**Kick-off: thrust-vectoring biplane tail-sitter**

Flight-control research groups want an electric four-rotor drone that stands on its tail, lifts off upright and cruises on two wings. They want to steer it by swinging each rotor's thrust, and to carry a real sensor meanwhile. We expect to build 10 a year.

**Flight**
- Payload 1.5 kg, up to 70 x 100 x 300 mm, loaded without tools and held at 2 g in hover and in wing flight.
- Take-off mass at most 20 kg.
- Within 2.3 x 1.15 m and 0.85 m high, propellers turning at any tilt.
- Thrust swings at least 15° in any direction, at 60°/s, and holds in a steady 6 m/s wind.
- Hover for 7 minutes; cruise at 30 m/s.

**Power and safety**
- 22.2 V, 8 kW at most. Customers own the packs: six cells, 6.2 Ah, 50 x 53 x 150 mm, 890 g, XT90 plug.
- Losing any one pack must not stop autopilot or radio.
- Each rotor's drive can be cut by hand, and all by radio.

**Use**
- A damaged rotor unit is changed in the field in 10 minutes with hand tools.
- Each corner of the airframe takes the customers' plug-on module: a recess 34 wide, 51 high and 14 deep, with four keying ribs up to 5 high on its floor, and two hook slots 4 x 11, 38 apart and 76 above the recess's centre. Latch and contacts come later.
- Outdoors, -10 to 40 °C, full sun, light rain.

**Cost**
Works cost under 12,000 euros each, and under 6,000 euros for all dedicated tooling.

**Means**
We are a usual small aircraft builder: machining, sheet metal, composites, woodwork, several kinds of printing, plastics forming and an electronics bench, with moulders, foundries, platers and parts dealers on call.

The designer's answer:

Axes: z up, y along the span, x from wing to wing. Sizes are in mm.

## What the rotors and wings must carry

**1. Thrust.** I budget 15.5 kg empty, so 17 kg with payload. With 5% for growth, a rotor hovers on 17 × 9.81 × 1.05 / 4 = 44 N. An 18 x 10 inch propeller on a 50 mm, 400 rpm/V motor should give about 84 N at 7,600 rpm. At 90 A each, four draw 4 × 90 × 22.2 = 8.0 kW, and servos and avionics add up to 0.2 kW. So the controllers are set to stop at 87 A, which makes 4 × 87 × 22.2 = 7.7 kW at nominal voltage; fresh packs call for 77 A, as the check shows. Thrust goes with the power to two thirds, so 84 × (87 / 90)^(2/3) = 82 N remain. Four give 328 N, which is 1.7 times the weight even at the 20 kg limit. Servos and spars are still reckoned for 84 N.

A 20 inch propeller would also fit the 1.15 m width and hover on less power. But at equal thrust, wind across it loads the gimbal about (20 / 18)² = 1.23 times as much. The 0.54 N m of decision 4 would become 0.67, more than the carrier's servo holds steadily.

**2. Wings.** Two wings of 1,424 x 165 give 0.47 m². At a lift coefficient of 1 they stall near 25 m/s. At 30 m/s and 20 kg they need 0.76. The 254 mm pitch at 8,000 rpm advances 34 m/s, so the propeller still pulls at cruise.

**3. Spacing.** Rotors stand 570 apart in x and 1,568 in y. That leaves 113 between the 457 mm discs of the two wings.

## Swinging the thrust

**4. Tilt the motor only.** Fixed rotors with control surfaces cannot swing thrust in a hover. Tilting a whole nacelle moves its battery too: in wing flight the pack hangs 0.169 m from the pivot and loads it with 0.89 × 9.81 × 0.169 = 1.5 N m. So each motor sits deep in a cup, the cup tilts about x in a ring, and the ring tilts about y between two cheeks.

Both axes cross on the thrust line. If one missed it by 10 mm, full thrust would put 0.84 N m on its servo for as long as it lasts.

| | Ring | Carrier |
|---|---|---|
| Servo, stall | 2 N m | 1.5 N m |
| Link, levers | 33 / 18 = 1.8 | 44 / 31 = 1.4; about 1.2 with both axes at full tilt |
| Steady, a third of stall | 1.2 N m | 0.6 N m at worst |
| Short peak | 3.6 N m | 1.8 N m at worst |

Air across the rotor is estimated to load the carrier with 0.09 N m per m/s, so 6 m/s takes 0.54 N m. Swinging one axis at 60°/s loads the other with 0.0006 kg m² × 796 rad/s × 1.05 rad/s = 0.50 N m. Together they make 1.04 N m, inside the short peak.

With the cup level, the carrier's ball joint lies on the ring's axis, so tilting the ring then leaves that link still. The ring works through a 4 mm steel rod, with bronze bushes in its lug and in the servo's arm.

**5. Keep blades off the cheeks.** With both axes at 20°, the inner cheek's top reaches 38 along the thrust line. The hub's underside stands at 43, so 5 remain. The software ends travel at 20°, and printed pads in the ring stop the cup at 22°.

**6. Bearings.** Full thrust and motor torque together put about 50 N on a pivot, which is light for 624 bearings in the cheeks and 684 in the cup. They are bonded into seats 0.3 over size, so printed bores need no reaming.

## A rotor unit that comes off whole

**7. One pack in each nacelle.** A central battery would send 87 A through about 2 m of cable per rotor, out and back, and through a joint at each wingtip. A pack behind each motor needs only a DE-9 plug there, for signals and the avionics' small feed. It mates by itself and floats 0.8. The spars stand 19 proud of the wingtip and enter sockets in the nacelle. Two M4 screws hold it, reached through the battery hatch.

**8. Keep control alive.** Each nacelle has a 100 A fuse and a push-pull switch in its drive. With both axes at 20° the blade tips sweep down to 595 + 43 × 0.88 - 229 × 0.47 = 525, which is where a knob in the head would be. So the knob sits on the waist's outer face, 200 above the ground, and a hand reaches it from outboard, over 300 below the blades. That takes about 0.2 m more lead. All four packs feed the avionics through their own fuses and diodes.

**9. Three-piece nacelle.** The head carries cheeks and servos. The waist takes the switch, the speed controller and the pack's cradle, which reaches up into the head. The tail is the foot with two fins. Head and waist part at four screws, so the board and the ring's servo can be changed. The carrier's servo comes out upward, once the gimbal is off.

## Airframe at ten a year

**10. Spars take the bending.** A nacelle of about 2.4 kg at 2 g pulls 47 N, and full thrust swung by 20° adds 29 N and leaves 79 N along the chord. Together that is √(76² + 79²) = 110 N, half a metre out from the junction. On the 16 x 1 carbon tube alone it makes 55,000 N mm / 166 mm³ = 331 MPa. Whether the tube bears that isn't shown: its lay-up isn't fixed, so the maker's bending strength must be had first. A 10 x 1 tube behind it keeps the nacelle from turning about the first.

**11. Aluminium skins, 0.5 thick.** Carbon laminate would save about 0.6 kg of the skins' 1.5 kg, but needs moulds and hand lay-up for 20 skins per aircraft. Tooling cost decides for pressed sheet on plywood ribs. A black outer panel 435 long, 55 K over its bonding temperature, grows 435 × 23e-6 × 55 = 0.55. Its root has 0.65 of room and elastic adhesive. A pylon's skins grow 500 × 23e-6 × 55 = 0.63, and have 0.8 of room at one end and the same adhesive.

Pins hold the outer skins at two places 203 apart and the pylon skins at two places 458 apart. Growth of 0.26 and 0.58 there exceeds the 0.1 of play in a round hole. So the holes in the middle of the outer skins and at the roomy end of each pylon are slots 3.6 long, which give 0.8 each way. One pylon skin turned half round would have its slots at the wrong end, so there is a left and a right one, pressed on the same tool.

**12. Fittings in sintered PA12.** They are hollow, with sockets, clips and undercuts. Injection moulds for so many shapes would break the tooling limit at 10 to 80 of each a year. Each fitting must let its powder out, so junctions and stations are split into halves. These are bonded round the finished panels.

**13. Pod.** Two pylons carry it. Its sides and nose are formed from 2 mm ABS. Both sides come off one tool, since each is the other turned half round. Pressing two tabs frees the nose. Below it lies a 120 x 420 plywood tray with four straps.

**14. Module places.** The outward face of each wing-to-pylon junction has the recess and hook slots.

## How the pieces are made
- Pressed aluminium: all wing and pylon skins, on one aerofoil section that shortens at the tips.
- Laser-cut: plywood ribs and trays, foam pads, aluminium servo arms (then broached).
- Sawn spruce: strips behind the leading edges.
- Sintered PA12: fittings, fairings, nacelles, rings and cups.
- Thermoformed ABS: the pod's sides and nose.
- Etched and varnished FR4: four nacelle boards and the hub board.
- Turned: sleeves, bushes, spacers, rods, washers, propeller adapters, knobs.
- Bought: tubes, motors, propellers, servos, controllers, bearings, links, connectors, avionics.

## Wiring
- Signal looms run between the spars.
- Three phase leads pass a close-fitting grommet in the deck. A free loop above it bends with the cup.
- The radio's antenna sits in a nylon fairing, clear of spars and skins.

## Order of assembly
1. Thread the straps through the tray, screw the pod's frames to it, bond the shells round them.
2. Bond each pylon as an open frame, lay in its loom, close it with skins, add its station, bolt it to the pod.
3. Build each wing the same way, add junctions and fairing, fit the avionics, screw it to the pylons.
4. Put socket and fuse into each empty head, then the servos.
5. Build ring, cup and motor on the bench, and hang them between the cheeks.
6. Put the switch into each empty waist from below, then add controller and tail. Fit wing plug, board and waist, and clip in the power plugs.
7. Push the nacelles onto the wingtips and screw them on.
8. Fit packs, hatches, propellers and the pod's nose.

To change a nacelle: hatch off, pack out, two screws, pull.

## Check against the brief
- Payload 1.5 kg at 2 g (30 N), size, no tools: size and access met; strap hold to be tested.
- Mass 20 kg: 17 kg budgeted; to be weighed, as the aluminium skins may add to it.
- Envelope: met, 2.04 x 1.04 x 0.75 m at the worst tilt.
- Swing 15°: met, 20° on both axes.
- 60°/s and 6 m/s wind: to be tested; 0.54 of 0.6 N m in steady wind.
- Hover 7 minutes: to be tested. At an estimated 35 A, 80% of 6.2 Ah lasts 8.5 minutes.
- Cruise 30 m/s: to be tested.
- 22.2 V: met. 8 kW: 7.9 kW with the controllers set to 87 A, 7.7 for the rotors and up to 0.2 for servos and avionics; to be tested. Missed on fresh packs: at 25.2 V, before sag, the rotors alone take 4 × 87 × 25.2 = 8.8 kW. The controllers must be set to 77 A, which makes 7.8 there and leaves about 76 N a rotor at 22.2 V.
- Loss of one pack: met for autopilot and radio by four separate feeds; that pack's own rotor stops. In a hover the aircraft then falls: the diagonally opposite rotor can barely pull without tipping it, and the other two give 164 N, or about 152 N at 77 A, for 167 N of weight. So its manual keeps people off all ground it could fall on. Whether that is enough, or a parachute must be added, is still to be asked of the buyer.
- Cut-off: met by hand, by a switch in each nacelle with its knob over 300 below the lowest sweep of the blade tips; the radio command is to be tested.
- Nacelle change in 10 minutes: to be timed.
- Modules: met at all four corners, with recesses 34 x 51 x 14 and slots 38 apart, 76 above centre; two of them carry a cap, held by one screw, that comes off first. Two further recesses on the pylon stations have their hooks 89 above centre and do not take this module.
- Heat: room met, 0.65 for 0.55 at the outer panels' roots and 0.8 for 0.63 at one end of each pylon. Slots with 0.8 each way let the skins slide on their pins by 0.26 and 0.58. The elastic adhesive is to be tested. Packs, controllers and the motors in their nylon cups: not shown; their temperatures in a full hover at 40 °C must be worked out and measured.
- Cold and rain: to be tested. Boards are varnished and the nacelles drain, but deck and gimbal are open. The deck's slots need a splash guard that lets cooling air in; it isn't in the model yet.
- Cost: not costed; works cost and tooling must both be reckoned before release. Pressed skins, printed fittings and one pod-side tool serve it.

Trade-offs I accept: a high stall speed, so transitions are fast and draw on the carrier servo's short peak; and no brake on the gimbals. The 5 mm between blade and cheek stays open: about 3 remain at the cup's stop, and play, printing tolerance and blade flex must be set against them. If they use it up, the propeller adapter must grow.

design.py (build123d, millimetres) builds the pieces and their assembly, and ends with product, the parts list, where each made piece names the folder of its shop programs. Its other words: bodies: what moves as one, the first standing still; joins: how the copies of a body hold; joints: a tree, each at 0 in the pose drawn; loops: pins that close a linkage; cables: drawn only; order: each copy with the way it comes from, and how far; show: about six seconds of the product at work; carries: the load of its use; yearly: how many are made in a year; spec: the ratings, loads, sizes and flows of such a product; drives: what moves each axis; tools: tool points with their payload; balances: it walks, flies, swims or balances. Part 1 of 4:

FILE: design.py
"""Four-rotor biplane tail-sitter with a two-axis thrust-vectoring gimbal under each propeller.

It stands on its tails: z is up, y runs along the span and x from wing to wing.
"""

import functools
import math
from collections import namedtuple

from build123d import *


# A symmetric four-digit aerofoil that stands nose up: height of its nose, chord, thickness, width of its trailing edge
Foil = namedtuple("Foil", "nose chord thick edge")
# A ball bearing, with the outside of its inner ring and the bore of the shoulder behind its outer ring
Bearing = namedtuple("Bearing", "bore outside width inner shoulder")
# A turned bush with one step: its bore, and the diameter and length of its thin and its thick part
Bush = namedtuple("Bush", "bore d long head_d head_long")

# ---------------------------------------------------------------- layout
WING_X = 285
ROTOR_Y = 784
PYLON_Y = 255
PIVOT_Z = 595
TILT_RANGE = 20
# Each nacelle: side, end, hand of its propeller, angle of its blades, tilt of its ring
NACELLES = [(-1, -1, 1, 60, 0), (1, -1, -1, -40, 0), (-1, 1, -1, 10, -8), (1, 1, 1, 0, -2)]

# ---------------------------------------------------------------- fits and holes
WALL = 2
NACELLE_WALL = 1.6
BOND = 0.15  # bond line
SLIP = 0.25  # play between printed faces
LEAD_IN = 0.6
CLEAR_M3, CLEAR_M4 = 3.4, 4.5
PILOT_22, PILOT_29 = 1.7, 2.3  # for thread-forming screws
WASHER_M3, WASHER_M4 = (7, 3.2, 0.5), (9, 4.3, 0.8)
INSERT_M3, INSERT_M4 = (4, 4), (5, 6)  # hole and length of the stock heat-set inserts, which are drawn as set, their knurl sunk in the nylon

# ---------------------------------------------------------------- wings and pylons
WING = Foil(494, 165, 22, 1.2)
WING_TIP = Foil(494, 141, 22, 1.2)
WING_SOCKET = WING._replace(nose=WING.nose - 0.12, chord=WING.chord + 0.5)  # bears on the leading edge, and clears the trailing one
TIP_TAPER = 80
SKIN = 0.5
SKIN_END = 0.5  # room at its root, where it is bonded with elastic adhesive as on the ribs, for a skin to grow in the sun
PYLON_SKIN_END = 0.8  # the same for a pylon's skin, at the end where its pins stand in slots
NOSE_STRIP_Z = 485  # a spruce strip backs the leading edge's seam, and a bead of filled epoxy the trailing edge's
RIB_T = 1.5
HARD_RIB_T = 8
SPARS = [(455, 16, 1), (403, 10, 1)]  # height, diameter, wall
WAY_Z, WAY_D = 428, 11  # cable way between the spars
RIB_HOLES = [(477, 9), (380, 6)]
PIN_D, PIN_HOLE, PIN_SLOT = 2, 2.1, 3.6  # the slots lie along a skin, which slides on its pins as it grows
TIP_PINS = [(478, 18), (438, 22), (376, 10)]  # height, length
TIP_PIN_IN = 21
MID_PINS = [(468, 20), (392, 16)]
MID_PIN_Y = 481
FLANGE_T, FLANGE_Z, FLANGE_IN = 7, (338, 497), 6
PLUG_LONG, PLUG_GAP = 28, 0.3
JOINT_SCREWS_Z = (478, 362)
# DE-9 wing connectors with crimp contacts; width, height and depth of the flange, the socket's nose and the back
DSUB_FLANGE, DSUB_NOSE, DSUB_BACK = (12.5, 30.8, 1), (8.2, 16.4, 6), (9.4, 17, 7)
DSUB_APART, DSUB_FLOAT, DSUB_FLARE = 6.4, 0.8, 0.9  # between the mated flanges; the socket's float each way; the lead-in of the plug's shell
DSUB_SCREWS = (-12.5, 12.5)
DSUB_PINS = [(x, 2.74 * (k - (count - 1) / 2)) for x, count in ((1.42, 5), (-1.42, 4)) for k in range(count)]
OUTER_RIBS_Y = (290, 385, 590)
CENTRE_RIBS_Y = (118, 228)
PYLON_RIBS_X = (-155, -22, 22, 155)

# ---------------------------------------------------------------- junctions and stations
JUNCTION = Foil(522, 298, 76, 3)
STATION = Foil(549, 328, 77, 3)
FITTING_HALF, FITTING_EDGE, FITTING_WALL = 28, 5, 1.6
SOCKET_FLOOR = 15  # from the junction's middle
PYLON_SPAR_IN = 14
RECESS = (34, 51, 14)
JUNCTION_RECESS_Z, STATION_RECESS_Z = 416, 430
HOOK_SLOT, HOOK_SLOT_X, HOOK_SLOT_DOWN = (4, 11), 19, 30
FLANGE_HOLES, TAIL_HOLE = [(22 * s, z, 2.5) for z in (428, 392) for s in (-1, 1)], (0, 258, 3)
JUNCTION_HOLES = [(x * s, z, 2.5) for x, z in ((9, 466), (19, 450)) for s in (-1, 1)] + FLANGE_HOLES + [TAIL_HOLE]
STATION_HOLES = [(0, 464, 3), (0, 398, 3), (0, 371, 4), (-7, 364, 2), (7, 377, 2), (0, 261, 3)]
POD_BOLTS_Z = (535, 324)
DOWEL_D, DOWEL_LONG, DOWELS_Z = 3, 10, (507, 290)
CAP_T, CAP_Z, CAP_SCREW_Z = 4, (336, 492), 346
FLANGE_SPOT = 1  # the spot face of the screw at a pylon flange's tail

# ---------------------------------------------------------------- mid-wing bays
BAY = Foil(537, 322, 68, 3)
BAY_END = Foil(496.5, 171, 26.5, 3)
BAY_HALF, BAY_FLAT, BAY_BLEND = 125, 18, 102
BAY_BULKHEAD = (100, 108)
BAY_SCREWS, BAY_SCREW_SEAT = [(y, z) for y in (-62, 62) for z in (478, 380)], -11
BAY_PAD_X, BAY_PAD_Z = 13, 486
HUB_BOARD, HUB_Z, HUB_X = (72, 76), 354, 8
BOARD_T, BOARD_HOLE, BOARD_HOLE_IN = 1.6, 3.2, 4.5
FOAM_T = 3
AVIONICS_PAD = (54, 38)
AUTOPILOT, GNSS, RADIO, AIRSPEED, ANTENNA = (54, 38, 17), (44, 36, 14), (48, 26, 9), (30, 22, 12), (12, 80, 1)
RADIO_AT, AIRSPEED_AT = 20, -16  # up the tray
GNSS_AT, GNSS_TILT, ANTENNA_AT = (-11.5, 0, 487), 45, (-2, 0, 274)
PORT_D, NIPPLE_D, TOTAL_PORT, STATIC_PORT = 1.6, 4, (-3, 0, 525), (-20, 30, 400)  # flush air-data ports, by their inner ends
HUB_PORTS = {"own wing -": (-20, 21), "own wing +": (20, 21), "pylon -": (-18, 12), "pylon +": (18, 12), "autopilot": (0, 31)}

# ---------------------------------------------------------------- pod
POD = Foil(624, 603, 176, 2)
POD_SEAM, POD_WALL = 547, 1.4
POD_SHEET, NOSE_SHEET = 2, 2  # before they are formed
POD_BOSS, POD_BOSS_HOLE, POD_BOSS_PROUD = 10, 10.5, 0.3
POD_HALF = PYLON_Y - FITTING_HALF
POD_SHOULDER, POD_CORNER = 68, 42
POD_DRAFT = 3  # of the end faces
RIM_W, RIM_T = 15, 4.5
LIP_PLAY, LIP_SHORT = 0.2, 0.6  # of the nose in the rim: close across the catches, and so much more at each end
LIP_TAPER, LIP_LEAD = 3, 6  # the lip's lead-in, across and down
TAB_Y, TAB_W, TAB_H, TAB_SLIT = 115, 25, 20, 1.5
CATCH_X, CATCH_W, CATCH_T, CATCH_GIVE = 69, 14, 2, 2.5
SPINE_HALF, SPINE_DEEP = 24, 14
TRAY, TRAY_Z, LEDGE_T = (120, 420, 5), 300, 10
SEAM_STRIP_W, SEAM_STRIP_Z = 24, 60
TRAY_SLOTS_X, TRAY_SLOTS_Y, TRAY_SLOT, TRAY_STRAP_W = 46, (-135, -45, 45, 135), (28, 5), 25
TRAY_SCREWS, TRAY_HOLE = [(x, y) for x in (-16, 16) for y in (-200, 200)], 3.6

# ---------------------------------------------------------------- nacelle: origin on the floor under the rotor, +y inboard, the hatch's levers toward -x
NACELLE = Foil(650, 650, 73, 3)
NACELLE_TOP, CHEEK_ARC_Z = 608, 581
INNER_FACE, OUTER_FACE = 72, -61
CHEEK_T, END_WALL = 10, 2.5
DECK_Z, DECK_T, STEP_Z, STEP_Y = 534, 5, 548, -28
HEAD_SEAM, TAIL_SEAM = 335, 145
WAIST_SCREWS = [(x, 343.5) for x in (-16, 16)]  # in each flat face, under the hatch and under the wing's flange
SPAR_IN = 20
OPENING_HALF, OPENING_Z = 27, (350, 512)  # 11 over the pack, which may tip as it is drawn out
HATCH_Z, HATCH_DEEP, HATCH_IN, HATCH_WALL = (336, 541), 22, 2.5, 1.6
HATCH_RAMP, HATCH_NOSE, HATCH_CORNER = 66, 17, 11
LATCHES_Z, LATCH_W = (488, 402), 7
LATCH_X, LATCH_T, LATCH_PLAY, BARB = 32, 5, 0.03, 0.8
HATCH_BARB = 1.5  # deeper, since the air's pull on the blister draws its catches in
COVER_X, COVER_W, COVER_BOTTOM, COVER_SCREW_Z = 8.5, 28, 258, 270
COVER_T, COVER_SUNK = 2, 1.2
KNOB_AT, KNOB_SEAT, KNOB_TRAVEL = (0, 200), OUTER_FACE, 8  # x, z: low on the waist, far below the blades
SWITCH_SEAT, SWITCH_BUSH = OUTER_FACE + END_WALL, 11
PACK, PACK_Y, PACK_Z = (50, 53, 150), -3, 351  # size, its back and its underside
PACK_PLAY = 1  # each side, for a pack that swells
PULL_TAB, PULL_TAB_Z = (1.2, 18, 20), 45  # over the pack's underside
FUSE, FUSE_WAIST, FUSE_CORNER, FUSE_AT = (13, 48, 16), (10, 16), 4, (4.5, -15)
BULLET_D, BULLET_LONG, BULLET_Z = 7.5, 30, 455  # plugs in the controller's leads, plus and minus of opposite gender
BULLETS_X = [10.2 * k for k in range(-2, 3)]  # plus, minus and the three phases
TAP_FUSE_AT = (-9, 385)  # x, z
CLIP_Y, CLIP_W, CLIP_T, CLIP_BARB = 4.5, 8, 1.2, 0.4
STRAP_Z, STRAP_W, STRAP_T = 425, 20, 1.2
POST_T, POST_TOP, POST_FRONT = 2.5, 470, -30
XT90, XT90_FLANGE, XT90_PLUG = (21, 20, 10.5), (36, 2.5, 13), 15
XT90_AT, XT90_SCREWS, XT90_POLES = (10, OUTER_FACE - XT90_FLANGE[1], 523), (-14, 14), (-5.5, 5.5)
ESC, ESC_FRONT, ESC_Z = (17, 70, 34), -50, 305
NODE_BOARD, NODE_Y, NODE_Z = (50, 86), 46, 428
NODE_PORTS = {"supply": (-8, -35), "controller": (9, -35), "ring servo": (7, 36), "carrier servo": (-7, 36), "wing": (-8, 24)}
PORT_H = 9
SWITCH_STUDS = (5, 16)  # behind its seat
TAIL_PROUD, TAIL_WALL, TAIL_SPIGOT = 0.6, 1.5, 25
FIN_ROOT, FIN_TIP, FIN_LONG, FIN_WALL = Foil(153, 143, 17, 2), Foil(100, 86, 11, 2), 120, 1
STRAKE_Y, STRAKE_W, STRAKE_Z = -39, 30, (65, 235)
TAIL_SCREWS = [(STRAKE_Y, 227), (24, 134)]
BOOT_FLOOR, DRAIN_D = 14, 3

# ---------------------------------------------------------------- gimbal: origin where its axes cross
RING_D, RING_BORE, RING_H = 98, 82, 19
RING_HOLE, RING_HOLE_STEP = 8.5, 22.5
RING_POCKET = (11, 49)
RING_GAP = 1
STOP_TILT, STOP_W, STOP_H = TILT_RANGE + 2, 4, 5  # the carrier's stops, low in the ring's bore
CHEEK_BEARING = Bearing(4, 13, 5, 6.9, 11)  # 624, with black seals
CUP_BEARING = Bearing(4, 9, 4, 5.6, 7.6)  # 684
PIVOT_BOLT, PIVOT_PLAIN, RING_NUT_X = 21, 12, 48
OUTER_STUD, INNER_STUD, STUD_PROUD = 25, 30, 7
SPACER_D, SPACER_EDGE, PIVOT_HOLE = 7, 0.2, 4.1
SPACER_LONG = CHEEK_T - CHEEK_BEARING.width + RING_GAP
CUP_D, CUP_LOW_D, CUP_BORE = 62, 59, 54
CUP_TOP, CUP_FLOOR, CUP_BOTTOM = 12, -28, -32
CUP_BEARING_X = 39.5
PIVOT_SLEEVE = Bush(PIVOT_HOLE, CUP_BEARING.inner, 1, 7, RING_NUT_X - CUP_BEARING_X - 1)
MOTOR_SLEEVE = Bush(3.2, 5.5, CUP_FLOOR - CUP_BOTTOM, 9, 1)
LEAD_D, LEAD_X, LEAD_Y, LEAD_WINDOW = 3, 17, -3, (13, 9)  # where the phase leads leave the motor and the cup
GROMMET_AT, GROMMET_HOLE, GROMMET_D, GROMMET_BORE, GROMMET_T = (24, -8), 11, 14, 6.6, 2
BALL_D, BALL_Y, BALL_LEAN, BALL_STAND = 6, 44, 2, 6
LUG_X, LUG_D, ROD_Y = -33, 10.5, 54
CLEVIS_W, CLEVIS_SLOT, CLEVIS_THROAT, CLEVIS_LONG = 8, 4, 14, 22
CLEVIS_PIN, CLEVIS_THREAD = 4, 6
ARM_T, ARM_HUB, ARM_END, ARM_HOLE = 3, 11, 8, 3.1
BUSH_HOLE, BUSH_EDGE = 6, 0.1
CLEVIS_BUSH = Bush(CLEVIS_PIN, BUSH_HOLE - 0.04, ARM_T, 8, 0.8)
ARM_Y = ROD_Y - (ARM_T + CLEVIS_BUSH.head_long) / 2  # the near face of the ring's lug and of its servo's arm
SPLINE_D, SPLINE_TEETH, SPLINE_DEEP, SPLINE_PLAY = 6, 25, 0.3, 0.02  # 25-tooth servo spline
OUTER_SHAFT, OUTER_ARM = (-7, 500), 18  # x, z
INNER_SHAFT, INNER_ARM, INNER_ARM_RISE = (17, 541.5), 31, 10  # y, z
FLAT_SERVO, FLAT_SERVO_AT = (35, 30, 10), (-13.5, 7)
FLAT_SERVO_TABS = [(-35.5, 7), (-4, -12.5), (-4, 26.5)]
SERVO_HOLES = [(OUTER_SHAFT[0] + 10 + x, OUTER_SHAFT[1] + z) for x in (-24, 24) for z in (-5, 5)]  # standard servo, 48 x 10
BRACKET_Y = (38.5, 45.5)
ARM_WELL = ((-4, 15.5), (38, 54), 523)  # x, y and floor of the room into which the carrier's arm dips
DECK_SCREWS = [(-25, 42), (-25, 18), (25, 42)]
DECK_COUNTERBORE = 3
ROD_D, ROD_THREAD, ROD_EDGE = 4, 11, 0.5
ROD_CENTRES = math.hypot(LUG_X - OUTER_SHAFT[0] + OUTER_ARM, PIVOT_Z - OUTER_SHAFT[1])
ROD_LONG = round(ROD_CENTRES - 2 * CLEVIS_THROAT - 1)
INNER_BALL = (INNER_SHAFT[0] + INNER_ARM * math.cos(math.radians(INNER_ARM_RISE)), INNER_SHAFT[1] + INNER_ARM * math.sin(math.radians(INNER_ARM_RISE)))
LINK_CENTRES = math.hypot(INNER_BALL[0] - BALL_Y, PIVOT_Z - INNER_BALL[1])

# ---------------------------------------------------------------- motor and propeller
MOTOR_D, MOTOR_H, MOTOR_SHAFT, MOTOR_CIRCLE = 50, 50, 6, 25
MOTOR_BEARINGS_Z, MOTOR_VENTS = (1, 32), (38, 4, 65)
ADAPTER_D, ADAPTER_H, ADAPTER_CIRCLE = 29, 21, 18
ADAPTER_PILOT, ADAPTER_SEAT, ADAPTER_COUNTERBORE = (10, 3), 7, 6
FLUTES, FLUTE_D, FLUTE_DEEP = 16, 6, 0.8
STUD_D, STUD_LONG, STUD_THREAD, STUD_EDGE = 8, 35, 23, 0.8
HUB_D, HUB_H, HUB_WAIST, HUB_RIM = 33, 13, 26, 1.5
WASHER_D, WASHER_T, WASHER_BORE, WASHER_EDGE = 24, 3.5, 8.2, 1.2
# Blade of the 18 x 10 inch propeller: radius, chord, thickness, pitch angle, height of the mid-chord over the hub's underside
BLADE = [(8, 19, 10, 8, 6.5), (26, 21, 8, 24, 7.5), (42, 30, 6, 37, 10), (62, 37, 5, 32.5, 10.5), (90, 38, 4, 24.5, 9.5), (125, 34, 3.2, 18, 8),
         (160, 27, 2.5, 14.5, 7), (195, 19, 1.8, 12, 6), (218, 13, 1.3, 10.5, 5.5), (228.5, 5, 0.8, 10, 5)]
KNOB_D, KNOB_LONG, KNOB_NECK, KNOB_RIM, KNOB_FLARE, KNOB_THREAD = 23, 18, 8, 3, 6, 7
KNOB_DISH_D, KNOB_DISH = 19, 1.5

# ---------------------------------------------------------------- sizes that follow
NACELLE_Y = ROTOR_Y - INNER_FACE
POST_X = PACK[0] / 2 + PACK_PLAY
FUSE_Z = DECK_Z - DECK_T - FUSE[2]
DSUB_SEAT = DSUB_APART / 2 + DSUB_FLANGE[2]
DSUB_DEEP = DSUB_SEAT + DSUB_BACK[2]
OUTER_PANEL = (PYLON_Y + SOCKET_FLOOR, NACELLE_Y - FLANGE_T)
OUTER_LONG = OUTER_PANEL[1] - OUTER_PANEL[0]
CENTRE_PANEL = (BAY_BULKHEAD[1], PYLON_Y - SOCKET_FLOOR)
CENTRE_HALF = (CENTRE_PANEL[1] - CENTRE_PANEL[0]) / 2
PYLON_HALF = WING_X - FITTING_HALF - FLANGE_T
WING_SPAR = 2 * (NACELLE_Y + SPAR_IN - 1)
PYLON_SPAR = 2 * (WING_X - FITTING_HALF + PYLON_SPAR_IN - 1)
WING_STRIP = OUTER_PANEL[1] - PLUG_LONG - CENTRE_PANEL[0] - 2
PYLON_STRIP = 2 * (PYLON_HALF - PLUG_LONG - 1)
# Stations along each skin: place on the span, section
OUTER_SKIN = [(0, WING), (OUTER_LONG - TIP_TAPER, WING), (OUTER_LONG, WING_TIP)]
CENTRE_SKIN = [(-CENTRE_HALF, WING), (CENTRE_HALF, WING)]
PYLON_SKIN = [(-PYLON_HALF, WING_TIP), (TIP_TAPER - PYLON_HALF, WING), (PYLON_HALF - TIP_TAPER, WING), (PYLON_HALF, WING_TIP)]
# Holes for the pins: place on the span, height, length along the span
OUTER_SKIN_HOLES = [(OUTER_LONG - TIP_PIN_IN, z, PIN_HOLE) for z, _ in TIP_PINS] + [(MID_PIN_Y - OUTER_PANEL[0], z, PIN_SLOT) for z, _ in MID_PINS]
PYLON_SKIN_HOLES = [(s * (PYLON_HALF - TIP_PIN_IN), z, long) for z, _ in TIP_PINS for s, long in ((-1, PIN_HOLE), (1, PIN_SLOT))]

CUT = Mode.SUBTRACT
ON_FLOOR = (Align.CENTER, Align.CENTER, Align.MIN)
HANGING = (Align.CENTER, Align.CENTER, Align.MAX)


# ================================================================ plain bodies
def block(x, y, z):
    """A box between two values on each axis."""
    x, y, z = sorted(x), sorted(y), sorted(z)
    return Solid.make_box(x[1] - x[0], y[1] - y[0], z[1] - z[0], Plane((x[0], y[0], z[0])))


def about(middle, size):
    return middle - size / 2, middle + size / 2


def rod(start, end, d, end_d=None):
    """A cylinder, or a cone, from one point to another."""
    way = Vector(end) - Vector(start)
    plane = Plane(start, z_dir=way)
    return Solid.make_cylinder(d / 2, way.length, plane) if end_d is None else Solid.make_cone(d / 2, end_d / 2, way.length, plane)


def bore(mouth, end, d, lead=LEAD_IN):
    """A hole with a lead-in at its mouth."""
    way = Vector(end) - Vector(mouth)
    outline = Wire.make_polygon([(0, 0, 0), (d / 2 + lead, 0, 0), (d / 2, 0, lead), (d / 2, 0, way.length), (0, 0, way.length)])
    return Plane(mouth, z_dir=way) * Solid.revolve(Face(outline), 360, Axis.Z)


def across_y(y):
    """The plane on which a sketch's X is x and its Y is the height."""
    return Plane((0, y, 0), x_dir=(1, 0, 0), z_dir=(0, -1, 0))


def across_x(x):
    """The plane on which a sketch's X is y and its Y is the height."""
    return Plane((x, 0, 0), x_dir=(0, 1, 0), z_dir=(1, 0, 0))


def along_y(face, y0, y1):
    return Solid.extrude(across_y(y0) * face, (0, y1 - y0, 0))


def along_x(face, x0, x1):
    return Solid.extrude(across_x(x0) * face, (x1 - x0, 0, 0))


def along_z(face, z0, z1):
    return Solid.extrude(Pos(0, 0, z0) * face, (0, 0, z1 - z0))


def polygon(*corners):
    return Face(Wire.make_polygon(corners))


def window(x, y, r):
    """A rectangle between two values each way, with round corners."""
    face = polygon((x[0], y[0]), (x[1], y[0]), (x[1], y[1]), (x[0], y[1]))
    return face.fillet_2d(r, face.vertices())


def on_circle(d, count, first=45):
    return [(d / 2 * math.cos(a), d / 2 * math.sin(a)) for a in (math.radians(first + k * 360 / count) for k in range(count))]


def board_holes(size):
    return [(a * (size[0] / 2 - BOARD_HOLE_IN), b * (size[1] / 2 - BOARD_HOLE_IN)) for a in (-1, 1) for b in (-1, 1)]


def spline_outline(play=0):
    radii = [SPLINE_D / 2 + play, SPLINE_D / 2 - SPLINE_DEEP + play]
    return [(radii[k % 2] * math.cos(math.pi * k / SPLINE_TEETH), radii[k % 2] * math.sin(math.pi * k / SPLINE_TEETH)) for k in range(2 * SPLINE_TEETH)]


# ================================================================ aerofoils
def foil_point(foil, u, inset=0):
    """Half thickness and height where the square root of the chord's share is u, inset square to the surface."""
    def surface(v):
        half = 5 * foil.thick * (0.2969 * v - 0.126 * v**2 - 0.3516 * v**4 + 0.2843 * v**6 - 0.1036 * v**8)
        return Vector(half + foil.edge / 2 * v**4, foil.nose - foil.chord * v**2)

    way = (surface(u + 1e-6) - surface(u - 1e-6)).normalized()
    return surface(u) + Vector(way.Y, -way.X) * inset


def foil_u(foil, inset, reached, low=0.0):
    """The first u at which the surface has reached a place."""
    high = 1.0
    for _ in range(40):
        u = (low + high) / 2
        low, high = (low, u) if reached(foil_point(foil, u, inset)) else (u, high)
    return high


def foil_half(foil, z, inset=0):
    return foil_point(foil, foil_u(foil, inset, lambda p: p.Y <= z), inset).X


def foil_side(foil, inset=0, top=None, bottom=None, least=0.4):
    """One side as a curve, from the nose or a height down to a height, or to where its half thickness is least."""
    first = 0 if top is None else foil_u(foil, inset, lambda p: p.Y <= top)
    last = foil_u(foil, inset, lambda p: p.X <= least, 0.5) if bottom is None else foil_u(foil, inset, lambda p: p.Y <= bottom)
    step = (last - first) / 12
    ways = [(foil_point(foil, u + 1e-4, inset) - foil_point(foil, u - 1e-4, inset)) * (step / 2e-4) for u in (first, last)]
    return Edge.make_spline([foil_point(foil, first + k * step, inset) for k in range(13)], ways, parameters=list(range(13)), scale=False)


def foil_face(foil, inset=0, top=None, bottom=None, least=0.4):
    right = foil_side(foil, inset, top, bottom, least)
    left = right.mirror(Plane.YZ)
    return Face(Wire([right, Edge.make_line(right @ 1, left @ 1), left, *([Edge.make_line(left @ 0, right @ 0)] if top is not None else [])]))


def foil_loft(stations, inset=0, ruled=True, least=0.4):
    return Solid.make_loft([across_y(y) * foil_face(foil, inset, least=least).outer_wire() for y, foil in stations], ruled)


def shrunk(foil, by):
    return Foil(foil.nose - by, foil.chord - 2 * by, foil.thick - 2 * by, foil.edge)


@functools.cache
def teardrop(foil, wall=0):
    """The body of a junction or station, about y, with rounded edges; with a wall, the room in it."""
    flat = FITTING_HALF - FITTING_EDGE
    if wall:
        return foil_loft([(wall - FITTING_HALF, shrunk(foil, 3)), (1 - flat, foil), (flat - 1, foil), (FITTING_HALF - wall, shrunk(foil, 3))], wall, least=2)
    turns = [math.radians(a) for a in (0, 22, 44, 66, 84)]
    rows = [(flat + FITTING_EDGE * math.sin(a) / math.sin(turns[-1]), shrunk(foil, FITTING_EDGE * (1 - math.cos(a)))) for a in turns]
    edge = foil_loft(rows, ruled=False)
    return along_y(foil_face(foil), -flat, flat).fuse(edge, edge.rotate(Axis.Z, 180))


@functools.cache
def bay_body(wall=0):
    """The mid-wing fairing, which swells from the wing's section; with a wall, the room in it."""
    reach, rows = BAY_BULKHEAD[0] if wall else BAY_HALF, []
    for k in range(-14, 15):
        y = reach * k / 14
        t = min(max((BAY_BLEND - abs(y)) / (BAY_BLEND - BAY_FLAT), 0), 1)
        swell = t * t * (3 - 2 * t)
        t = min(max((BAY_BLEND - 10 - abs(y)) / (BAY_BLEND - 10 - BAY_FLAT - 4), 0), 1)
        tail = BAY_END.nose - BAY_END.chord + (BAY.nose - BAY.chord - BAY_END.nose + BAY_END.chord) * t * t * (3 - 2 * t)
        nose = BAY_END.nose + (BAY.nose - BAY_END.nose) * swell
        rows.append((y, Foil(nose, nose - tail, BAY_END.thick + (BAY.thick - BAY_END.thick) * swell, BAY.edge)))
    return foil_loft(rows, wall * 1.2, ruled=False, least=1)


def nacelle_body(inset, top, bottom, end_inset=None):
    """The nacelle's aerofoil between two heights and between its two flat faces."""
    end = inset if end_inset is None else end_inset
    return along_y(foil_face(NACELLE, inset, top, bottom), OUTER_FACE + end, INNER_FACE - end)


def pod_section(u, inset):
    """Height, half thickness, half length and corner radius of the pod."""
    outside, point = foil_point(POD, u), foil_point(POD, u, inset)
    rise = max(outside.Y - POD_SEAM, 0) / (POD.nose - POD_SEAM)
    half_length = POD_HALF - POD_BOSS_PROUD - POD_SHOULDER * (1 - math.sqrt(1 - rise**2)) - inset * (1 - rise**2)
    corner = max(POD_CORNER * min(outside.X / foil_half(POD, POD_SEAM), 1) ** (1 if rise else 2), 4) - inset * (1 - rise)
    return point.Y, point.X, half_length, corner


def pod_outline(u, inset, back=None):
    """A level section: whole, or the half on +x that reaches back past the middle."""
    z, half, long, corner = pod_section(u, inset)
    slope = math.tan(math.radians(POD_DRAFT))
    side = [(half, slope * half - long, z), (half, long - slope * half, z)]
    if back:
        face = polygon((-back, -long - slope * back, z), *side, (-back, long + slope * back, z))
    else:
        face = polygon((0, -long, z), *side, (0, long, z), *[(-x, -y, z) for x, y, _ in side])
    return face.fillet_2d(corner, [v for v in face.vertices() if abs(abs(v.X) - abs(half)) < 1e-6]).outer_wire()


@functools.cache
def pod_side_body(inset=0, past=0, back=12):
    """Half the pod below its seam; past: how far it runs on over the seam."""
    first = foil_u(POD, inset, lambda p: p.Y <= POD_SEAM)
    rows = [pod_outline(first + (1 - first) * k / 16, inset, back) for k in range(17)]
    body = Solid.make_loft(rows)
    return body.fuse(Solid.extrude(Face(rows[0]), (0, 0, past))) if past else body


@functools.cache
def pod_nose_body(inset=0):
    last = foil_u(POD, inset, lambda p: p.Y <= POD_SEAM)
    return Solid.make_loft([pod_outline(last + (0.025 - last) * k / 12, inset) for k in range(13)])


@functools.cache
def hatch_body(wall=0):
    """The blister on the nacelle's outer face: a ramp at its tail and a round nose."""
    low, high = HATCH_Z[0] + wall, HATCH_Z[1] - wall
    heights = [low + (high - HATCH_NOSE - low) * k / 14 for k in range(15)] + [high - HATCH_NOSE * (1 - math.sin(math.radians(a))) for a in (22, 40, 56, 70)]
    heights[-1], rows = high, []
    for z in heights:
        ramp = min((z - low) / HATCH_RAMP, 1)
        nose = min(max(z - high + HATCH_NOSE, 0) / HATCH_NOSE * 0.94, 1)
        fall = 1 - math.sqrt(1 - nose**2)
        deep = 5 + (HATCH_DEEP - 5) * math.sin(ramp * math.pi / 2) - HATCH_NOSE * fall - wall * 1.1
        half = foil_half(NACELLE, z) - HATCH_IN - 5 * fall - wall
        face = polygon((-half, OUTER_FACE + 12, z), (-half, OUTER_FACE - deep, z), (half, OUTER_FACE - deep, z), (half, OUTER_FACE + 12, z))
        corner = 5 + (HATCH_CORNER - 5) * math.sin(ramp * math.pi / 2) - wall
        rows.append(face.fillet_2d(corner, face.vertices().sort_by(Axis.Y)[:2]).outer_wire())
    return Solid.make_loft(rows[:15]).fuse(Solid.make_loft(rows[14:]))


# ================================================================ wings and pylons
def skin_section(foil):
    """Its trailing edge is trimmed square to the chord."""
    inside = foil_side(foil, SKIN, least=0)
    outside = foil_side(foil, bottom=(inside @ 1).Y)
    return Wire([outside, Edge.make_line(outside @ 1, inside @ 1), inside, Edge.make_line(inside @ 0, outside @ 0)])


def skin(stations, holes, end=BOND):
    """One half shell of a panel, on the +x side of its chord, trimmed by a bond line at its seams and ends; end: the room at its far end."""
    with BuildPart() as part:
        add(Solid.make_loft([across_y(y) * skin_section(foil) for y, foil in stations], ruled=True))
        add(block((BOND / 2, WING.thick), (stations[0][0] + BOND, stations[-1][0] - end), (0, 2 * WING.nose)), mode=Mode.INTERSECT)
        for y, z, long in holes:
            with BuildSketch(across_x(1)), Locations((y, z)):
                if long > PIN_HOLE:
                    SlotOverall(long, PIN_HOLE)
                else:
                    Circle(PIN_HOLE / 2)
            extrude(amount=WING.thick, mode=CUT)
    return part.part


def make_outer_skin_right():
    return skin(OUTER_SKIN, OUTER_SKIN_HOLES)


def make_outer_skin_left():
    with BuildPart() as part:
        add(make_outer_skin_right())
        mirror(about=Plane.YZ, mode=Mode.REPLACE)
    return part.part


def make_centre_skin():
    return skin(CENTRE_SKIN, [])


def make_pylon_skin_right():
    return skin(PYLON_SKIN, PYLON_SKIN_HOLES, PYLON_SKIN_END)


def make_pylon_skin_left():
    """Is pressed on the same tool, and has its slots at the same end of the pylon."""
    with BuildPart() as part:
        add(make_pylon_skin_right())
        mirror(about=Plane.YZ, mode=Mode.REPLACE)
    return part.part


def rib_holes():
    return [(z, d + 2 * BOND) for z, d, _ in SPARS] + [(WAY_Z, WAY_D)] + RIB_HOLES


def rib_outline():
    return foil_face(WING, SKIN + BOND, NOSE_STRIP_Z - BOND, least=1)


def make_rib():
    """Lies flat, as it is cut: X is the thickness of the wing and Y the height."""
    with BuildPart() as part:
        with BuildSketch():
            add(rib_outline())
            for z, d in rib_holes():
                with Locations((0, z)):
                    Circle(d / 2, mode=CUT)
        extrude(amount=RIB_T)
    return part.part


def make_hard_rib():
    """The rib that takes the two pins in the middle of an outer panel."""
    with BuildPart() as part:
        add(along_y(rib_outline(), *about(0, HARD_RIB_T)))
        add([bore((0, -HARD_RIB_T / 2, z), (0, HARD_RIB_T, z), d, 0.4) for z, d in rib_holes()[:3]], mode=CUT)
        add([rod((-WING.thick, 0, z), (WING.thick, 0, z), PIN_HOLE) for z, _ in MID_PINS], mode=CUT)
    return part.part


def nose_strip_outline():
    return foil_face(WING, SKIN + BOND, bottom=NOSE_STRIP_Z)


def nose_strip(length):
    """Lies on the ribs' noses, and both skins lap it by 10 mm."""
    with BuildPart() as part:
        add(along_y(nose_strip_outline(), 0, length))
    return part.part


def make_wing_nose_strip():
    return nose_strip(WING_STRIP)


def make_pylon_nose_strip():
    return nose_strip(PYLON_STRIP)


def connector_pocket(face_y, way):
    """The seat of a DE-9 connector in a face that looks along y, with room for the socket to float."""
    room, seat = 2 * (DSUB_FLOAT + 0.2), face_y + way * DSUB_SEAT
    pockets = [along_y(window(about(0, wide + room), about(WAY_Z, high + room), 1), face_y, face_y + way * deep) for (wide, high, _), deep in ((DSUB_FLANGE, DSUB_SEAT), (DSUB_BACK, DSUB_DEEP + 3))]
    return pockets + [rod((0, seat, WAY_Z + z), (0, seat + way * 7, WAY_Z + z), PILOT_22) for z in DSUB_SCREWS]


def make_tip_fitting():
    """Closes a wingtip or a pylon's end. Its flange mates at y = 0, and its plug lies toward -y."""
    end = -FLANGE_T - PLUG_LONG
    with BuildPart() as part:
        add(along_y(foil_face(JUNCTION, FLANGE_IN, FLANGE_Z[1], FLANGE_Z[0]), -FLANGE_T, 0))
        add(along_y(foil_face(WING_TIP, SKIN + PLUG_GAP, least=1), end + 1, -FLANGE_T))
        add(foil_loft([(end, shrunk(WING_TIP, LEAD_IN)), (end + 1, WING_TIP)], SKIN + PLUG_GAP, least=1))
        # Pockets lighten the flange and the plug
        add(along_y(foil_face(JUNCTION, FLANGE_IN + WALL, FLANGE_Z[1] - WALL, FLANGE_Z[0] + WALL), WALL - FLANGE_T, 0).cut(block(about(0, 22), (-FLANGE_T, 0), FLANGE_Z)), mode=CUT)
        add([rod((x, -FLANGE_T, z), (x, 0, z), d) for x, z, d in [*FLANGE_HOLES, (0, CAP_SCREW_Z, CLEAR_M3)]], mode=CUT)
        add(rod((0, -FLANGE_T, CAP_SCREW_Z), (0, FLANGE_SPOT - FLANGE_T, CAP_SCREW_Z), 6.4), mode=CUT)
        add([along_y(window(about(0, wide), z, 2), end, -14) for wide, z in ((11, (466, 474)), (13, (412, 438)), (6, (381, 395)))], mode=CUT)
        add([bore((0, end, z), (0, 1, z), d + 2 * BOND, 0.3) for z, d, _ in SPARS], mode=CUT)
        add(connector_pocket(0, -1), mode=CUT)
        add([rod((0, 0, z), (0, -FLANGE_T + 0.5 - 4 * (z > WAY_Z), z), INSERT_M4[0]) for z in JOINT_SCREWS_Z], mode=CUT)
        add([rod((-WING.thick, -FLANGE_T - TIP_PIN_IN, z), (WING.thick, -FLANGE_T - TIP_PIN_IN, z), PIN_HOLE) for z, _ in TIP_PINS], mode=CUT)
    return part.part


# ================================================================ junctions and stations
def station_face(foil, recess_z, holes):
    """What the outer face of a fitting, at -y, needs behind it, and what is cut into it: the coupling for a spare module, without latch or contacts."""
    wide, high, deep = RECESS
    face, floor = -FITTING_HALF, deep - FITTING_HALF
    hooks = [(s * HOOK_SLOT_X, foil.nose - HOOK_SLOT_DOWN) for s in (-1, 1)]
    behind = [block(about(0, wide + 2 * FITTING_WALL), (face + 1, floor + FITTING_WALL), about(recess_z, high + 2 * FITTING_WALL))]
    behind += [rod((x, face + 1, z), (x, face + 7, z), d + 3) for x, z, d in holes]
    recess = along_y(window(about(0, wide), about(recess_z, high), 3), face, floor)
    recess = recess.cut(*[block(about(x, 5), (floor - 5, floor), about(recess_z, high)) for x in (-5, 5)], *[block(about(x, 3), (floor - 3, floor), about(recess_z, high - 14)) for x in (-13, 13)])
    cuts = [recess, *[rod((x, face, z), (x, face + 5, z), d) for x, z, d in holes]]
    cuts += [along_y(window(about(x, HOOK_SLOT[0]), about(z, HOOK_SLOT[1]), 1), face, face + 4) for x, z in hooks]
    return behind, cuts


def dowel_bosses():
    return [rod((0, -FITTING_HALF, z), (0, FITTING_HALF, z), 11) for z in DOWELS_Z]


def fitting_half(body, side):
    """A junction or station is two halves, bonded round the finished panel. Two dowels locate them."""
    with BuildPart() as part:
        add(body)
        split(bisect_by=Plane((0, 0, 0), z_dir=(0, side, 0)))
        add([bore((0, 0, z), (0, side * (DOWEL_LONG / 2 + 0.5), z), DOWEL_D + SLIP, 0.4) for z in DOWELS_Z], mode=CUT)
    return part.part


@functools.cache
def junction():
    """Joins a pylon, at +y, to the wing, which passes along x. Its station faces -y."""
    behind, cuts = station_face(JUNCTION, JUNCTION_RECESS_Z, JUNCTION_HOLES)
    far, half = JUNCTION.thick, FITTING_HALF
    inside = [along_x(foil_face(WING_SOCKET, -SLIP - FITTING_WALL), -far, far), *behind, *dowel_bosses()]
    inside += [rod((0, half, z), (0, 5, z), d + 5) for z, d, _ in SPARS]
    inside += [rod((0, -half, z), (0, half, z), 11) for z in JOINT_SCREWS_Z]
    inside += [block(about(0, 18), (5, half), about(WAY_Z, 40)), *[rod((0, s * half, CAP_SCREW_Z), (0, s * (half - 8), CAP_SCREW_Z), 8) for s in (-1, 1)]]
    tail_x, tail_z, tail_d = TAIL_HOLE
    with BuildPart() as part:
        add(teardrop(JUNCTION))
        add(teardrop(JUNCTION, FITTING_WALL).cut(*inside), mode=CUT)
        # Sockets for the panels, and saddles for the wing's spars and nose strip
        add([along_x(foil_face(WING_SOCKET, -SLIP), s * (SOCKET_FLOOR - SKIN_END), s * far) for s in (-1, 1)], mode=CUT)
        add([rod((far, 0, z), (-far, 0, z), d + 2 * BOND) for z, d, _ in SPARS], mode=CUT)
        add(along_x(foil_face(WING, SKIN, bottom=NOSE_STRIP_Z - SLIP), -far, far), mode=CUT)
        add(along_x(window((-8, 8), about(WAY_Z, 26), 5), -far, far), mode=CUT)
        add([along_x(window(about(0, wide), z, 2), -far, far) for wide, z in ((10, (371, 394)), (4.5, (340, 354)))], mode=CUT)
        # The pylon's coupling
        add([bore((0, half, z), (0, half - PYLON_SPAR_IN, z), d + 2 * BOND) for z, d, _ in SPARS], mode=CUT)
        add([*connector_pocket(half, -1), along_y(window((-14, 14), about(WAY_Z, 14), 4), 0, half - DSUB_DEEP)], mode=CUT)
        add([rod((0, -half, z), (0, half, z), CLEAR_M4) for z in JOINT_SCREWS_Z], mode=CUT)
        add([rod((0, -half, z), (0, 6.5 - half, z), 7.6) for z in JOINT_SCREWS_Z], mode=CUT)
        add([*cuts, *[rod((0, s * half, CAP_SCREW_Z), (0, s * (half - 6.5), CAP_SCREW_Z), INSERT_M3[0]) for s in (-1, 1)]], mode=CUT)
        add(rod((tail_x, half, tail_z), (tail_x, half - 5, tail_z), tail_d), mode=CUT)
    return part.part


def make_junction_inner():
    return fitting_half(junction(), 1)


def make_junction_outer():
    return fitting_half(junction(), -1)


def make_station_cap():
    """Covers a junction's spare station. Its underside is at y = 0."""
    with BuildPart() as part:
        add(Solid.make_loft([across_y(y) * foil_face(JUNCTION, inset, CAP_Z[1] - drop, CAP_Z[0] + drop).outer_wire() for y, inset, drop in ((0, 5, 0), (-CAP_T, 8, 3))]))
        add(along_y(window(about(0, RECESS[0] - 2 * SLIP), about(JUNCTION_RECESS_Z, RECESS[1] - 2 * SLIP), 3), 0, 5))
        add(along_y(window(about(0, RECESS[0] - 5), about(JUNCTION_RECESS_Z, RECESS[1] - 5), 2), -WALL, 5), mode=CUT)
        add([rod((0, -CAP_T, CAP_SCREW_Z), (0, 0, CAP_SCREW_Z), CLEAR_M3), rod((0, -CAP_T, CAP_SCREW_Z), (0, -2.5, CAP_SCREW_Z), 6.4)], mode=CUT)
    return part.part


@functools.cache
def station():
    """Sits on the middle of a pylon, which passes along x, and carries the pod at +y."""
    behind, cuts = station_face(STATION, STATION_RECESS_Z, STATION_HOLES)
    far, half = STATION.thick, FITTING_HALF
    inside = [along_x(foil_face(WING_SOCKET, -SLIP - FITTING_WALL), -far, far), *behind, *dowel_bosses(), *[rod((0, -half, z), (0, half, z), 11) for z in POD_BOLTS_Z]]
    with BuildPart() as part:
        add(teardrop(STATION))
        add(teardrop(STATION, FITTING_WALL).cut(*inside), mode=CUT)
        add(along_x(foil_face(WING_SOCKET, -SLIP), -far, far), mode=CUT)
        add([rod((0, -half, z), (0, half, z), CLEAR_M4) for z in POD_BOLTS_Z], mode=CUT)
        add([rod((0, -half, z), (0, 6 - half, z), 7.6) for z in POD_BOLTS_Z], mode=CUT)
        add([*cuts, block(about(0, 3), (-half, -5), about(STATION_RECESS_Z + 5, 30))], mode=CUT)
    return part.part


def make_station_inner():
    return fitting_half(station(), 1)


def make_station_outer():
    return fitting_half(station(), -1)


# ================================================================ mid-wing bays
def bay_half(side, inside, cuts):
    """One half of the fairing, on that side of the chord, with saddles for the spars and sockets for the panels."""
    far = BAY.thick
    posts = [rod((-far, y, z), (far, y, z), 9) for y, z in BAY_SCREWS]
    with BuildPart() as part:
        add(bay_body())
        add(bay_body(FITTING_WALL).cut(*posts, *inside), mode=CUT)
        add([along_y(foil_face(WING_SOCKET, -SLIP), s * (BAY_BULKHEAD[1] - SKIN_END), s * 2 * BAY_HALF) for s in (-1, 1)], mode=CUT)
        add([rod((0, -BAY_HALF, z), (0, BAY_HALF, z), d) for z, d in rib_holes()[:3]], mode=CUT)
        add(cuts, mode=CUT)
        add(block((0, side * far), about(0, 3 * BAY_HALF), (0, 2 * BAY.nose)), mode=Mode.INTERSECT)
    return part.part


def make_bay_shell():
    """The outer half, which carries the avionics: a shelf in its nose and four posts in its tail."""
    far, posts = BAY.thick, [(y, HUB_Z + z) for y, z in board_holes(HUB_BOARD)]
    shelf = [block((BAY_PAD_X, BAY_PAD_X + WALL), about(0, AVIONICS_PAD[0] + 2), about(BAY_PAD_Z, AVIONICS_PAD[1] + 2))]
    shelf += [block((BAY_PAD_X + 1, far), about(y, WALL), about(BAY_PAD_Z, AVIONICS_PAD[1])) for y in (-20, 20)]
    cuts = [rod((HUB_X, y, z), (HUB_X + 9, y, z), PILOT_29) for y, z in posts] + [rod((0, y, z), (8, y, z), INSERT_M3[0]) for y, z in BAY_SCREWS]
    return bay_half(1, shelf + [rod((HUB_X, y, z), (far, y, z), 7) for y, z in posts], cuts)


def lid_screw_holes():
    return [rod((x, y, z), (-BAY.thick, y, z), d) for y, z in BAY_SCREWS for x, d in ((1, CLEAR_M3), (BAY_SCREW_SEAT, 6.2))]


def make_bay_lid():
    """The inner half, with four sunk screws."""
    return bay_half(-1, [], lid_screw_holes())


def receiver_seat():
    """It leans between the nose and the upper side in wing flight, so that the receiver sees the sky in both."""
    return Plane(GNSS_AT, x_dir=(0, 1, 0), z_dir=(math.cos(math.radians(GNSS_TILT)), 0, math.sin(math.radians(GNSS_TILT))))


def make_radio_lid():
    """The second bay's lid, with a shelf for the satellite receiver, a seat for the antenna and two air-data ports."""
    far, (long, wide, _), (x, _, z) = BAY.thick, GNSS, ANTENNA_AT
    shelf = [block(about(0, long), (-wide / 2, wide), (-WALL, 0)), *[block(about(a, WALL), (2 - wide / 2, wide), (-14, 0)) for a in (-15, 15)]]
    seat = [block((x - WALL, x), about(0, ANTENNA[0] + 2), about(z, ANTENNA[1] + 2)), block((-far, x), about(0, WALL), about(z, ANTENNA[1]))]
    ports = [(TOTAL_PORT, Vector(TOTAL_PORT) + (0, 0, far)), (STATIC_PORT, Vector(STATIC_PORT) - (far, 0, 0))]
    inside = [*[receiver_seat() * solid for solid in shelf], *seat, *[rod(*port, NIPPLE_D) for port in ports]]
    return bay_half(-1, inside, [*lid_screw_holes(), *[rod(*port, PORT_D) for port in ports]])


def make_radio_tray():
    """Takes the hub board's place in the second bay."""
    with BuildPart() as part:
        with BuildSketch():
            RectangleRounded(*HUB_BOARD, 3)
            with Locations(*board_holes(HUB_BOARD)):
                Circle(BOARD_HOLE / 2, mode=CUT)
        extrude(amount=RIB_T)
    return part.part


def foam_pad(size):
    with BuildPart() as part:
        with BuildSketch():
            RectangleRounded(*size, 3)
        extrude(amount=FOAM_T)
    return part.part


def make_avionics_pad():
    return foam_pad(AVIONICS_PAD)


def make_pack_pad():
    return foam_pad((PACK[0] - 2, PACK[1] - 2))


def circuit_board(size):
    with BuildPart() as part:
        with BuildSketch():
            Rectangle(*size)
            with Locations(*board_holes(size)):
                Circle(BOARD_HOLE / 2, mode=CUT)
        extrude(amount=BOARD_T)
    return part.part


def make_hub_board():
    return circuit_board(HUB_BOARD)


def make_nacelle_board():
    return circuit_board(NODE_BOARD)


# ================================================================ pod
def make_pod_shell():
    """One side of the pod. The two sides meet in a bonded seam down its ends."""
    with BuildPart() as part:
        add(pod_side_body())
        add(pod_side_body(POD_WALL, 5, 14), mode=CUT)
        add(block((BOND / 2, POD.thick), about(0, 2 * PYLON_Y), (0, POD_SEAM - BOND)), mode=Mode.INTERSECT)
        add([rod((0, -PYLON_Y, z), (0, PYLON_Y, z), POD_BOSS_HOLE) for z in POD_BOLTS_Z], mode=CUT)
    return part.part


def tab_slits():
    return [s * TAB_Y + way * (TAB_W + TAB_SLIT) / 2 for s in (-1, 1) for way in (-1, 1)]


def make_pod_nose():
    """Slits free two tabs on one side. Pressed in, they let go of the frame, and that side lifts."""
    with BuildPart() as part:
        add(pod_nose_body())
        add(pod_nose_body(POD_WALL), mode=CUT)
        split(bisect_by=Plane.XY.offset(POD_SEAM + BOND))
        with BuildSketch(across_x(0)), Locations(*[(y, POD_SEAM) for y in tab_slits()]):
            SlotOverall(2 * TAB_H, TAB_SLIT, rotation=90)
        extrude(amount=POD.thick, mode=CUT)
    return part.part


def make_nose_catch():
    """Is bonded behind each tab, and opposite it, and hooks under the pod's rim."""
    under, back, top = POD_SEAM - RIM_T - 0.1, CATCH_X - CATCH_T, POD_SEAM + TAB_H - 7
    corners = [(back, under - 5), (back + 1, under - 5), (CATCH_X + BARB, under - 0.8), (CATCH_X + BARB, under), (CATCH_X, under), (CATCH_X, POD_SEAM + 1),
               (POD.thick, POD_SEAM + 1), (POD.thick, top), (back - 1.5, top), (back, POD_SEAM + 4)]
    with BuildPart() as part:
        add(along_y(polygon(*corners), *about(0, CATCH_W)))
        add(along_y(foil_face(POD, POD_WALL + BOND), -CATCH_W, CATCH_W), mode=Mode.INTERSECT)
    return part.part


def catch_ways(outer, wide):
    """Where the catches pass a rim."""
    return [block((s * (CATCH_X - CATCH_T - CATCH_GIVE), s * outer), about(-TAB_Y, wide), about(POD_SEAM, 2 * TAB_H)) for s in (-1, 1)]


def pod_opening(*levels, short=0):
    """The opening in the pod's rim, through some heights, each with an inset; short: a further inset at its end."""
    half, end = foil_half(POD, POD_SEAM) - POD_WALL - RIM_W - 3, RIM_W + 3 - POD_HALF + short
    return Solid.make_loft([Pos(0, 0, z) * window((inset - half, half - inset), (end + inset, POD_HALF), 24 - inset).outer_wire() for z, inset in levels], ruled=True)


@functools.cache
def pod_room():
    side = pod_side_body(POD_WALL + BOND).split(Plane.YZ)
    return side.fuse(side.mirror(Plane.YZ))

def make_pod_frame():
    """Half the pod's rim, and the spine down one end that takes the bolts and the tray."""
    end = -POD_HALF
    with BuildPart() as part:
        add(block((-POD.thick, POD.thick), (end, -BOND), (POD_SEAM - RIM_T, POD_SEAM)))
        add([pod_opening((0, 0), (POD.nose, 0)), *catch_ways(CATCH_X + LATCH_PLAY, CATCH_W + 3)], mode=CUT)
        add(block(about(0, 2 * SPINE_HALF), (end, end + POD_WALL + 2.5), (TRAY_Z - 20, POD_SEAM)))
        add([block(about(x, WALL), (end, end + SPINE_DEEP), (TRAY_Z - 20, POD_SEAM)) for x in (-SPINE_HALF + 1, SPINE_HALF - 1)])
        add(block(about(0, 2 * SPINE_HALF), (end, end + 34), (TRAY_Z - LEDGE_T, TRAY_Z)))
        add([block(about(0, 2 * SPINE_HALF), (end, end + SPINE_DEEP), about(z, 12)) for z in POD_BOLTS_Z])
        add(pod_room(), mode=Mode.INTERSECT)
        # Bosses reach through the shells and bear on the station
        add([rod((0, end, z), (0, end + 4, z), POD_BOSS) for z in POD_BOLTS_Z])
        add([rod((0, end, z), (0, end + SPINE_DEEP - 2, z), INSERT_M4[0]) for z in POD_BOLTS_Z], mode=CUT)
        add([rod((x, y, TRAY_Z), (x, y, TRAY_Z - LEDGE_T), PILOT_29) for x, y in TRAY_SCREWS if y < 0], mode=CUT)
    return part.part


def make_seam_strip():
    """Backs the shells' seam below the frame's spine. Its web keeps it straight."""
    with BuildPart() as part:
        add(block(about(0, SEAM_STRIP_W), (-POD_HALF, POD_WALL + 2.5 - POD_HALF), (SEAM_STRIP_Z, TRAY_Z - 21)))
        add(block(about(0, WALL), (-POD_HALF, SPINE_DEEP - POD_HALF), (SEAM_STRIP_Z, TRAY_Z - 21)))
        add(pod_room(), mode=Mode.INTERSECT)
    return part.part


def make_nose_rim():
    """Half the rim of the nose, with a tapered lip that leads it into the pod's opening."""
    straight = POD_SEAM - RIM_T
    lip = [(straight - LIP_LEAD, LIP_PLAY + LIP_TAPER), (straight, LIP_PLAY)]
    with BuildPart() as part:
        add(pod_nose_body(POD_WALL + BOND))
        add(block((-POD.thick, POD.thick), (-POD_HALF, -BOND), (POD_SEAM - 1, POD_SEAM + RIM_T)), mode=Mode.INTERSECT)
        add(pod_opening(*lip, (POD_SEAM + 1, LIP_PLAY), short=LIP_SHORT))
        add(pod_opening(*[(z, inset + WALL) for z, inset in lip], (POD.nose, LIP_PLAY + WALL), short=LIP_SHORT), mode=CUT)
        add([block((-POD.thick, POD.thick), (-BOND, 2 * POD_HALF), (0, POD.nose)), *catch_ways(POD.thick, TAB_W + 2 * TAB_SLIT + 2)], mode=CUT)
    return part.part


def make_payload_tray():
    """With slots for the payload's straps."""
    with BuildPart() as part:
        with BuildSketch():
            RectangleRounded(TRAY[0], TRAY[1], 24)
            with Locations(*TRAY_SCREWS):
                Circle(TRAY_HOLE / 2, mode=CUT)
            with Locations(*[(s * TRAY_SLOTS_X, y) for s in (-1, 1) for y in TRAY_SLOTS_Y]):
                SlotOverall(*TRAY_SLOT, rotation=90, mode=CUT)
            with Locations(*[(0, y) for y in TRAY_SLOTS_Y]):
                Circle(22, mode=CUT)
        extrude(amount=TRAY[2])
    return part.part


# ================================================================ nacelle
def fuse_section(wide, play=0):
    return window(about(FUSE_AT[0], wide + 2 * play), (FUSE_Z - play, FUSE_Z + FUSE[2]), FUSE_CORNER)


def fuse_clip():
    """Hangs from the deck, and takes the main fuse from below, between its two lugs."""
    (x, y), (wide, long) = FUSE_AT, FUSE_WAIST
    mouth, ends = wide / 2 - BARB, about(y, long - 2 * SLIP)
    way_in = [(mouth, FUSE_Z + FUSE_CORNER), (mouth, FUSE_Z + 0.8), (mouth + 1.2, FUSE_Z - 1)]
    with BuildPart() as part:
        add(block(about(x, wide + 3), ends, (FUSE_Z - 1, FUSE_Z + FUSE[2] + 1)))
        add([along_y(face, *ends) for face in (fuse_section(wide, 0.05), polygon(*[(x + a, z) for a, z in way_in], *[(x - a, z) for a, z in way_in[::-1]]))], mode=CUT)
    return part.part
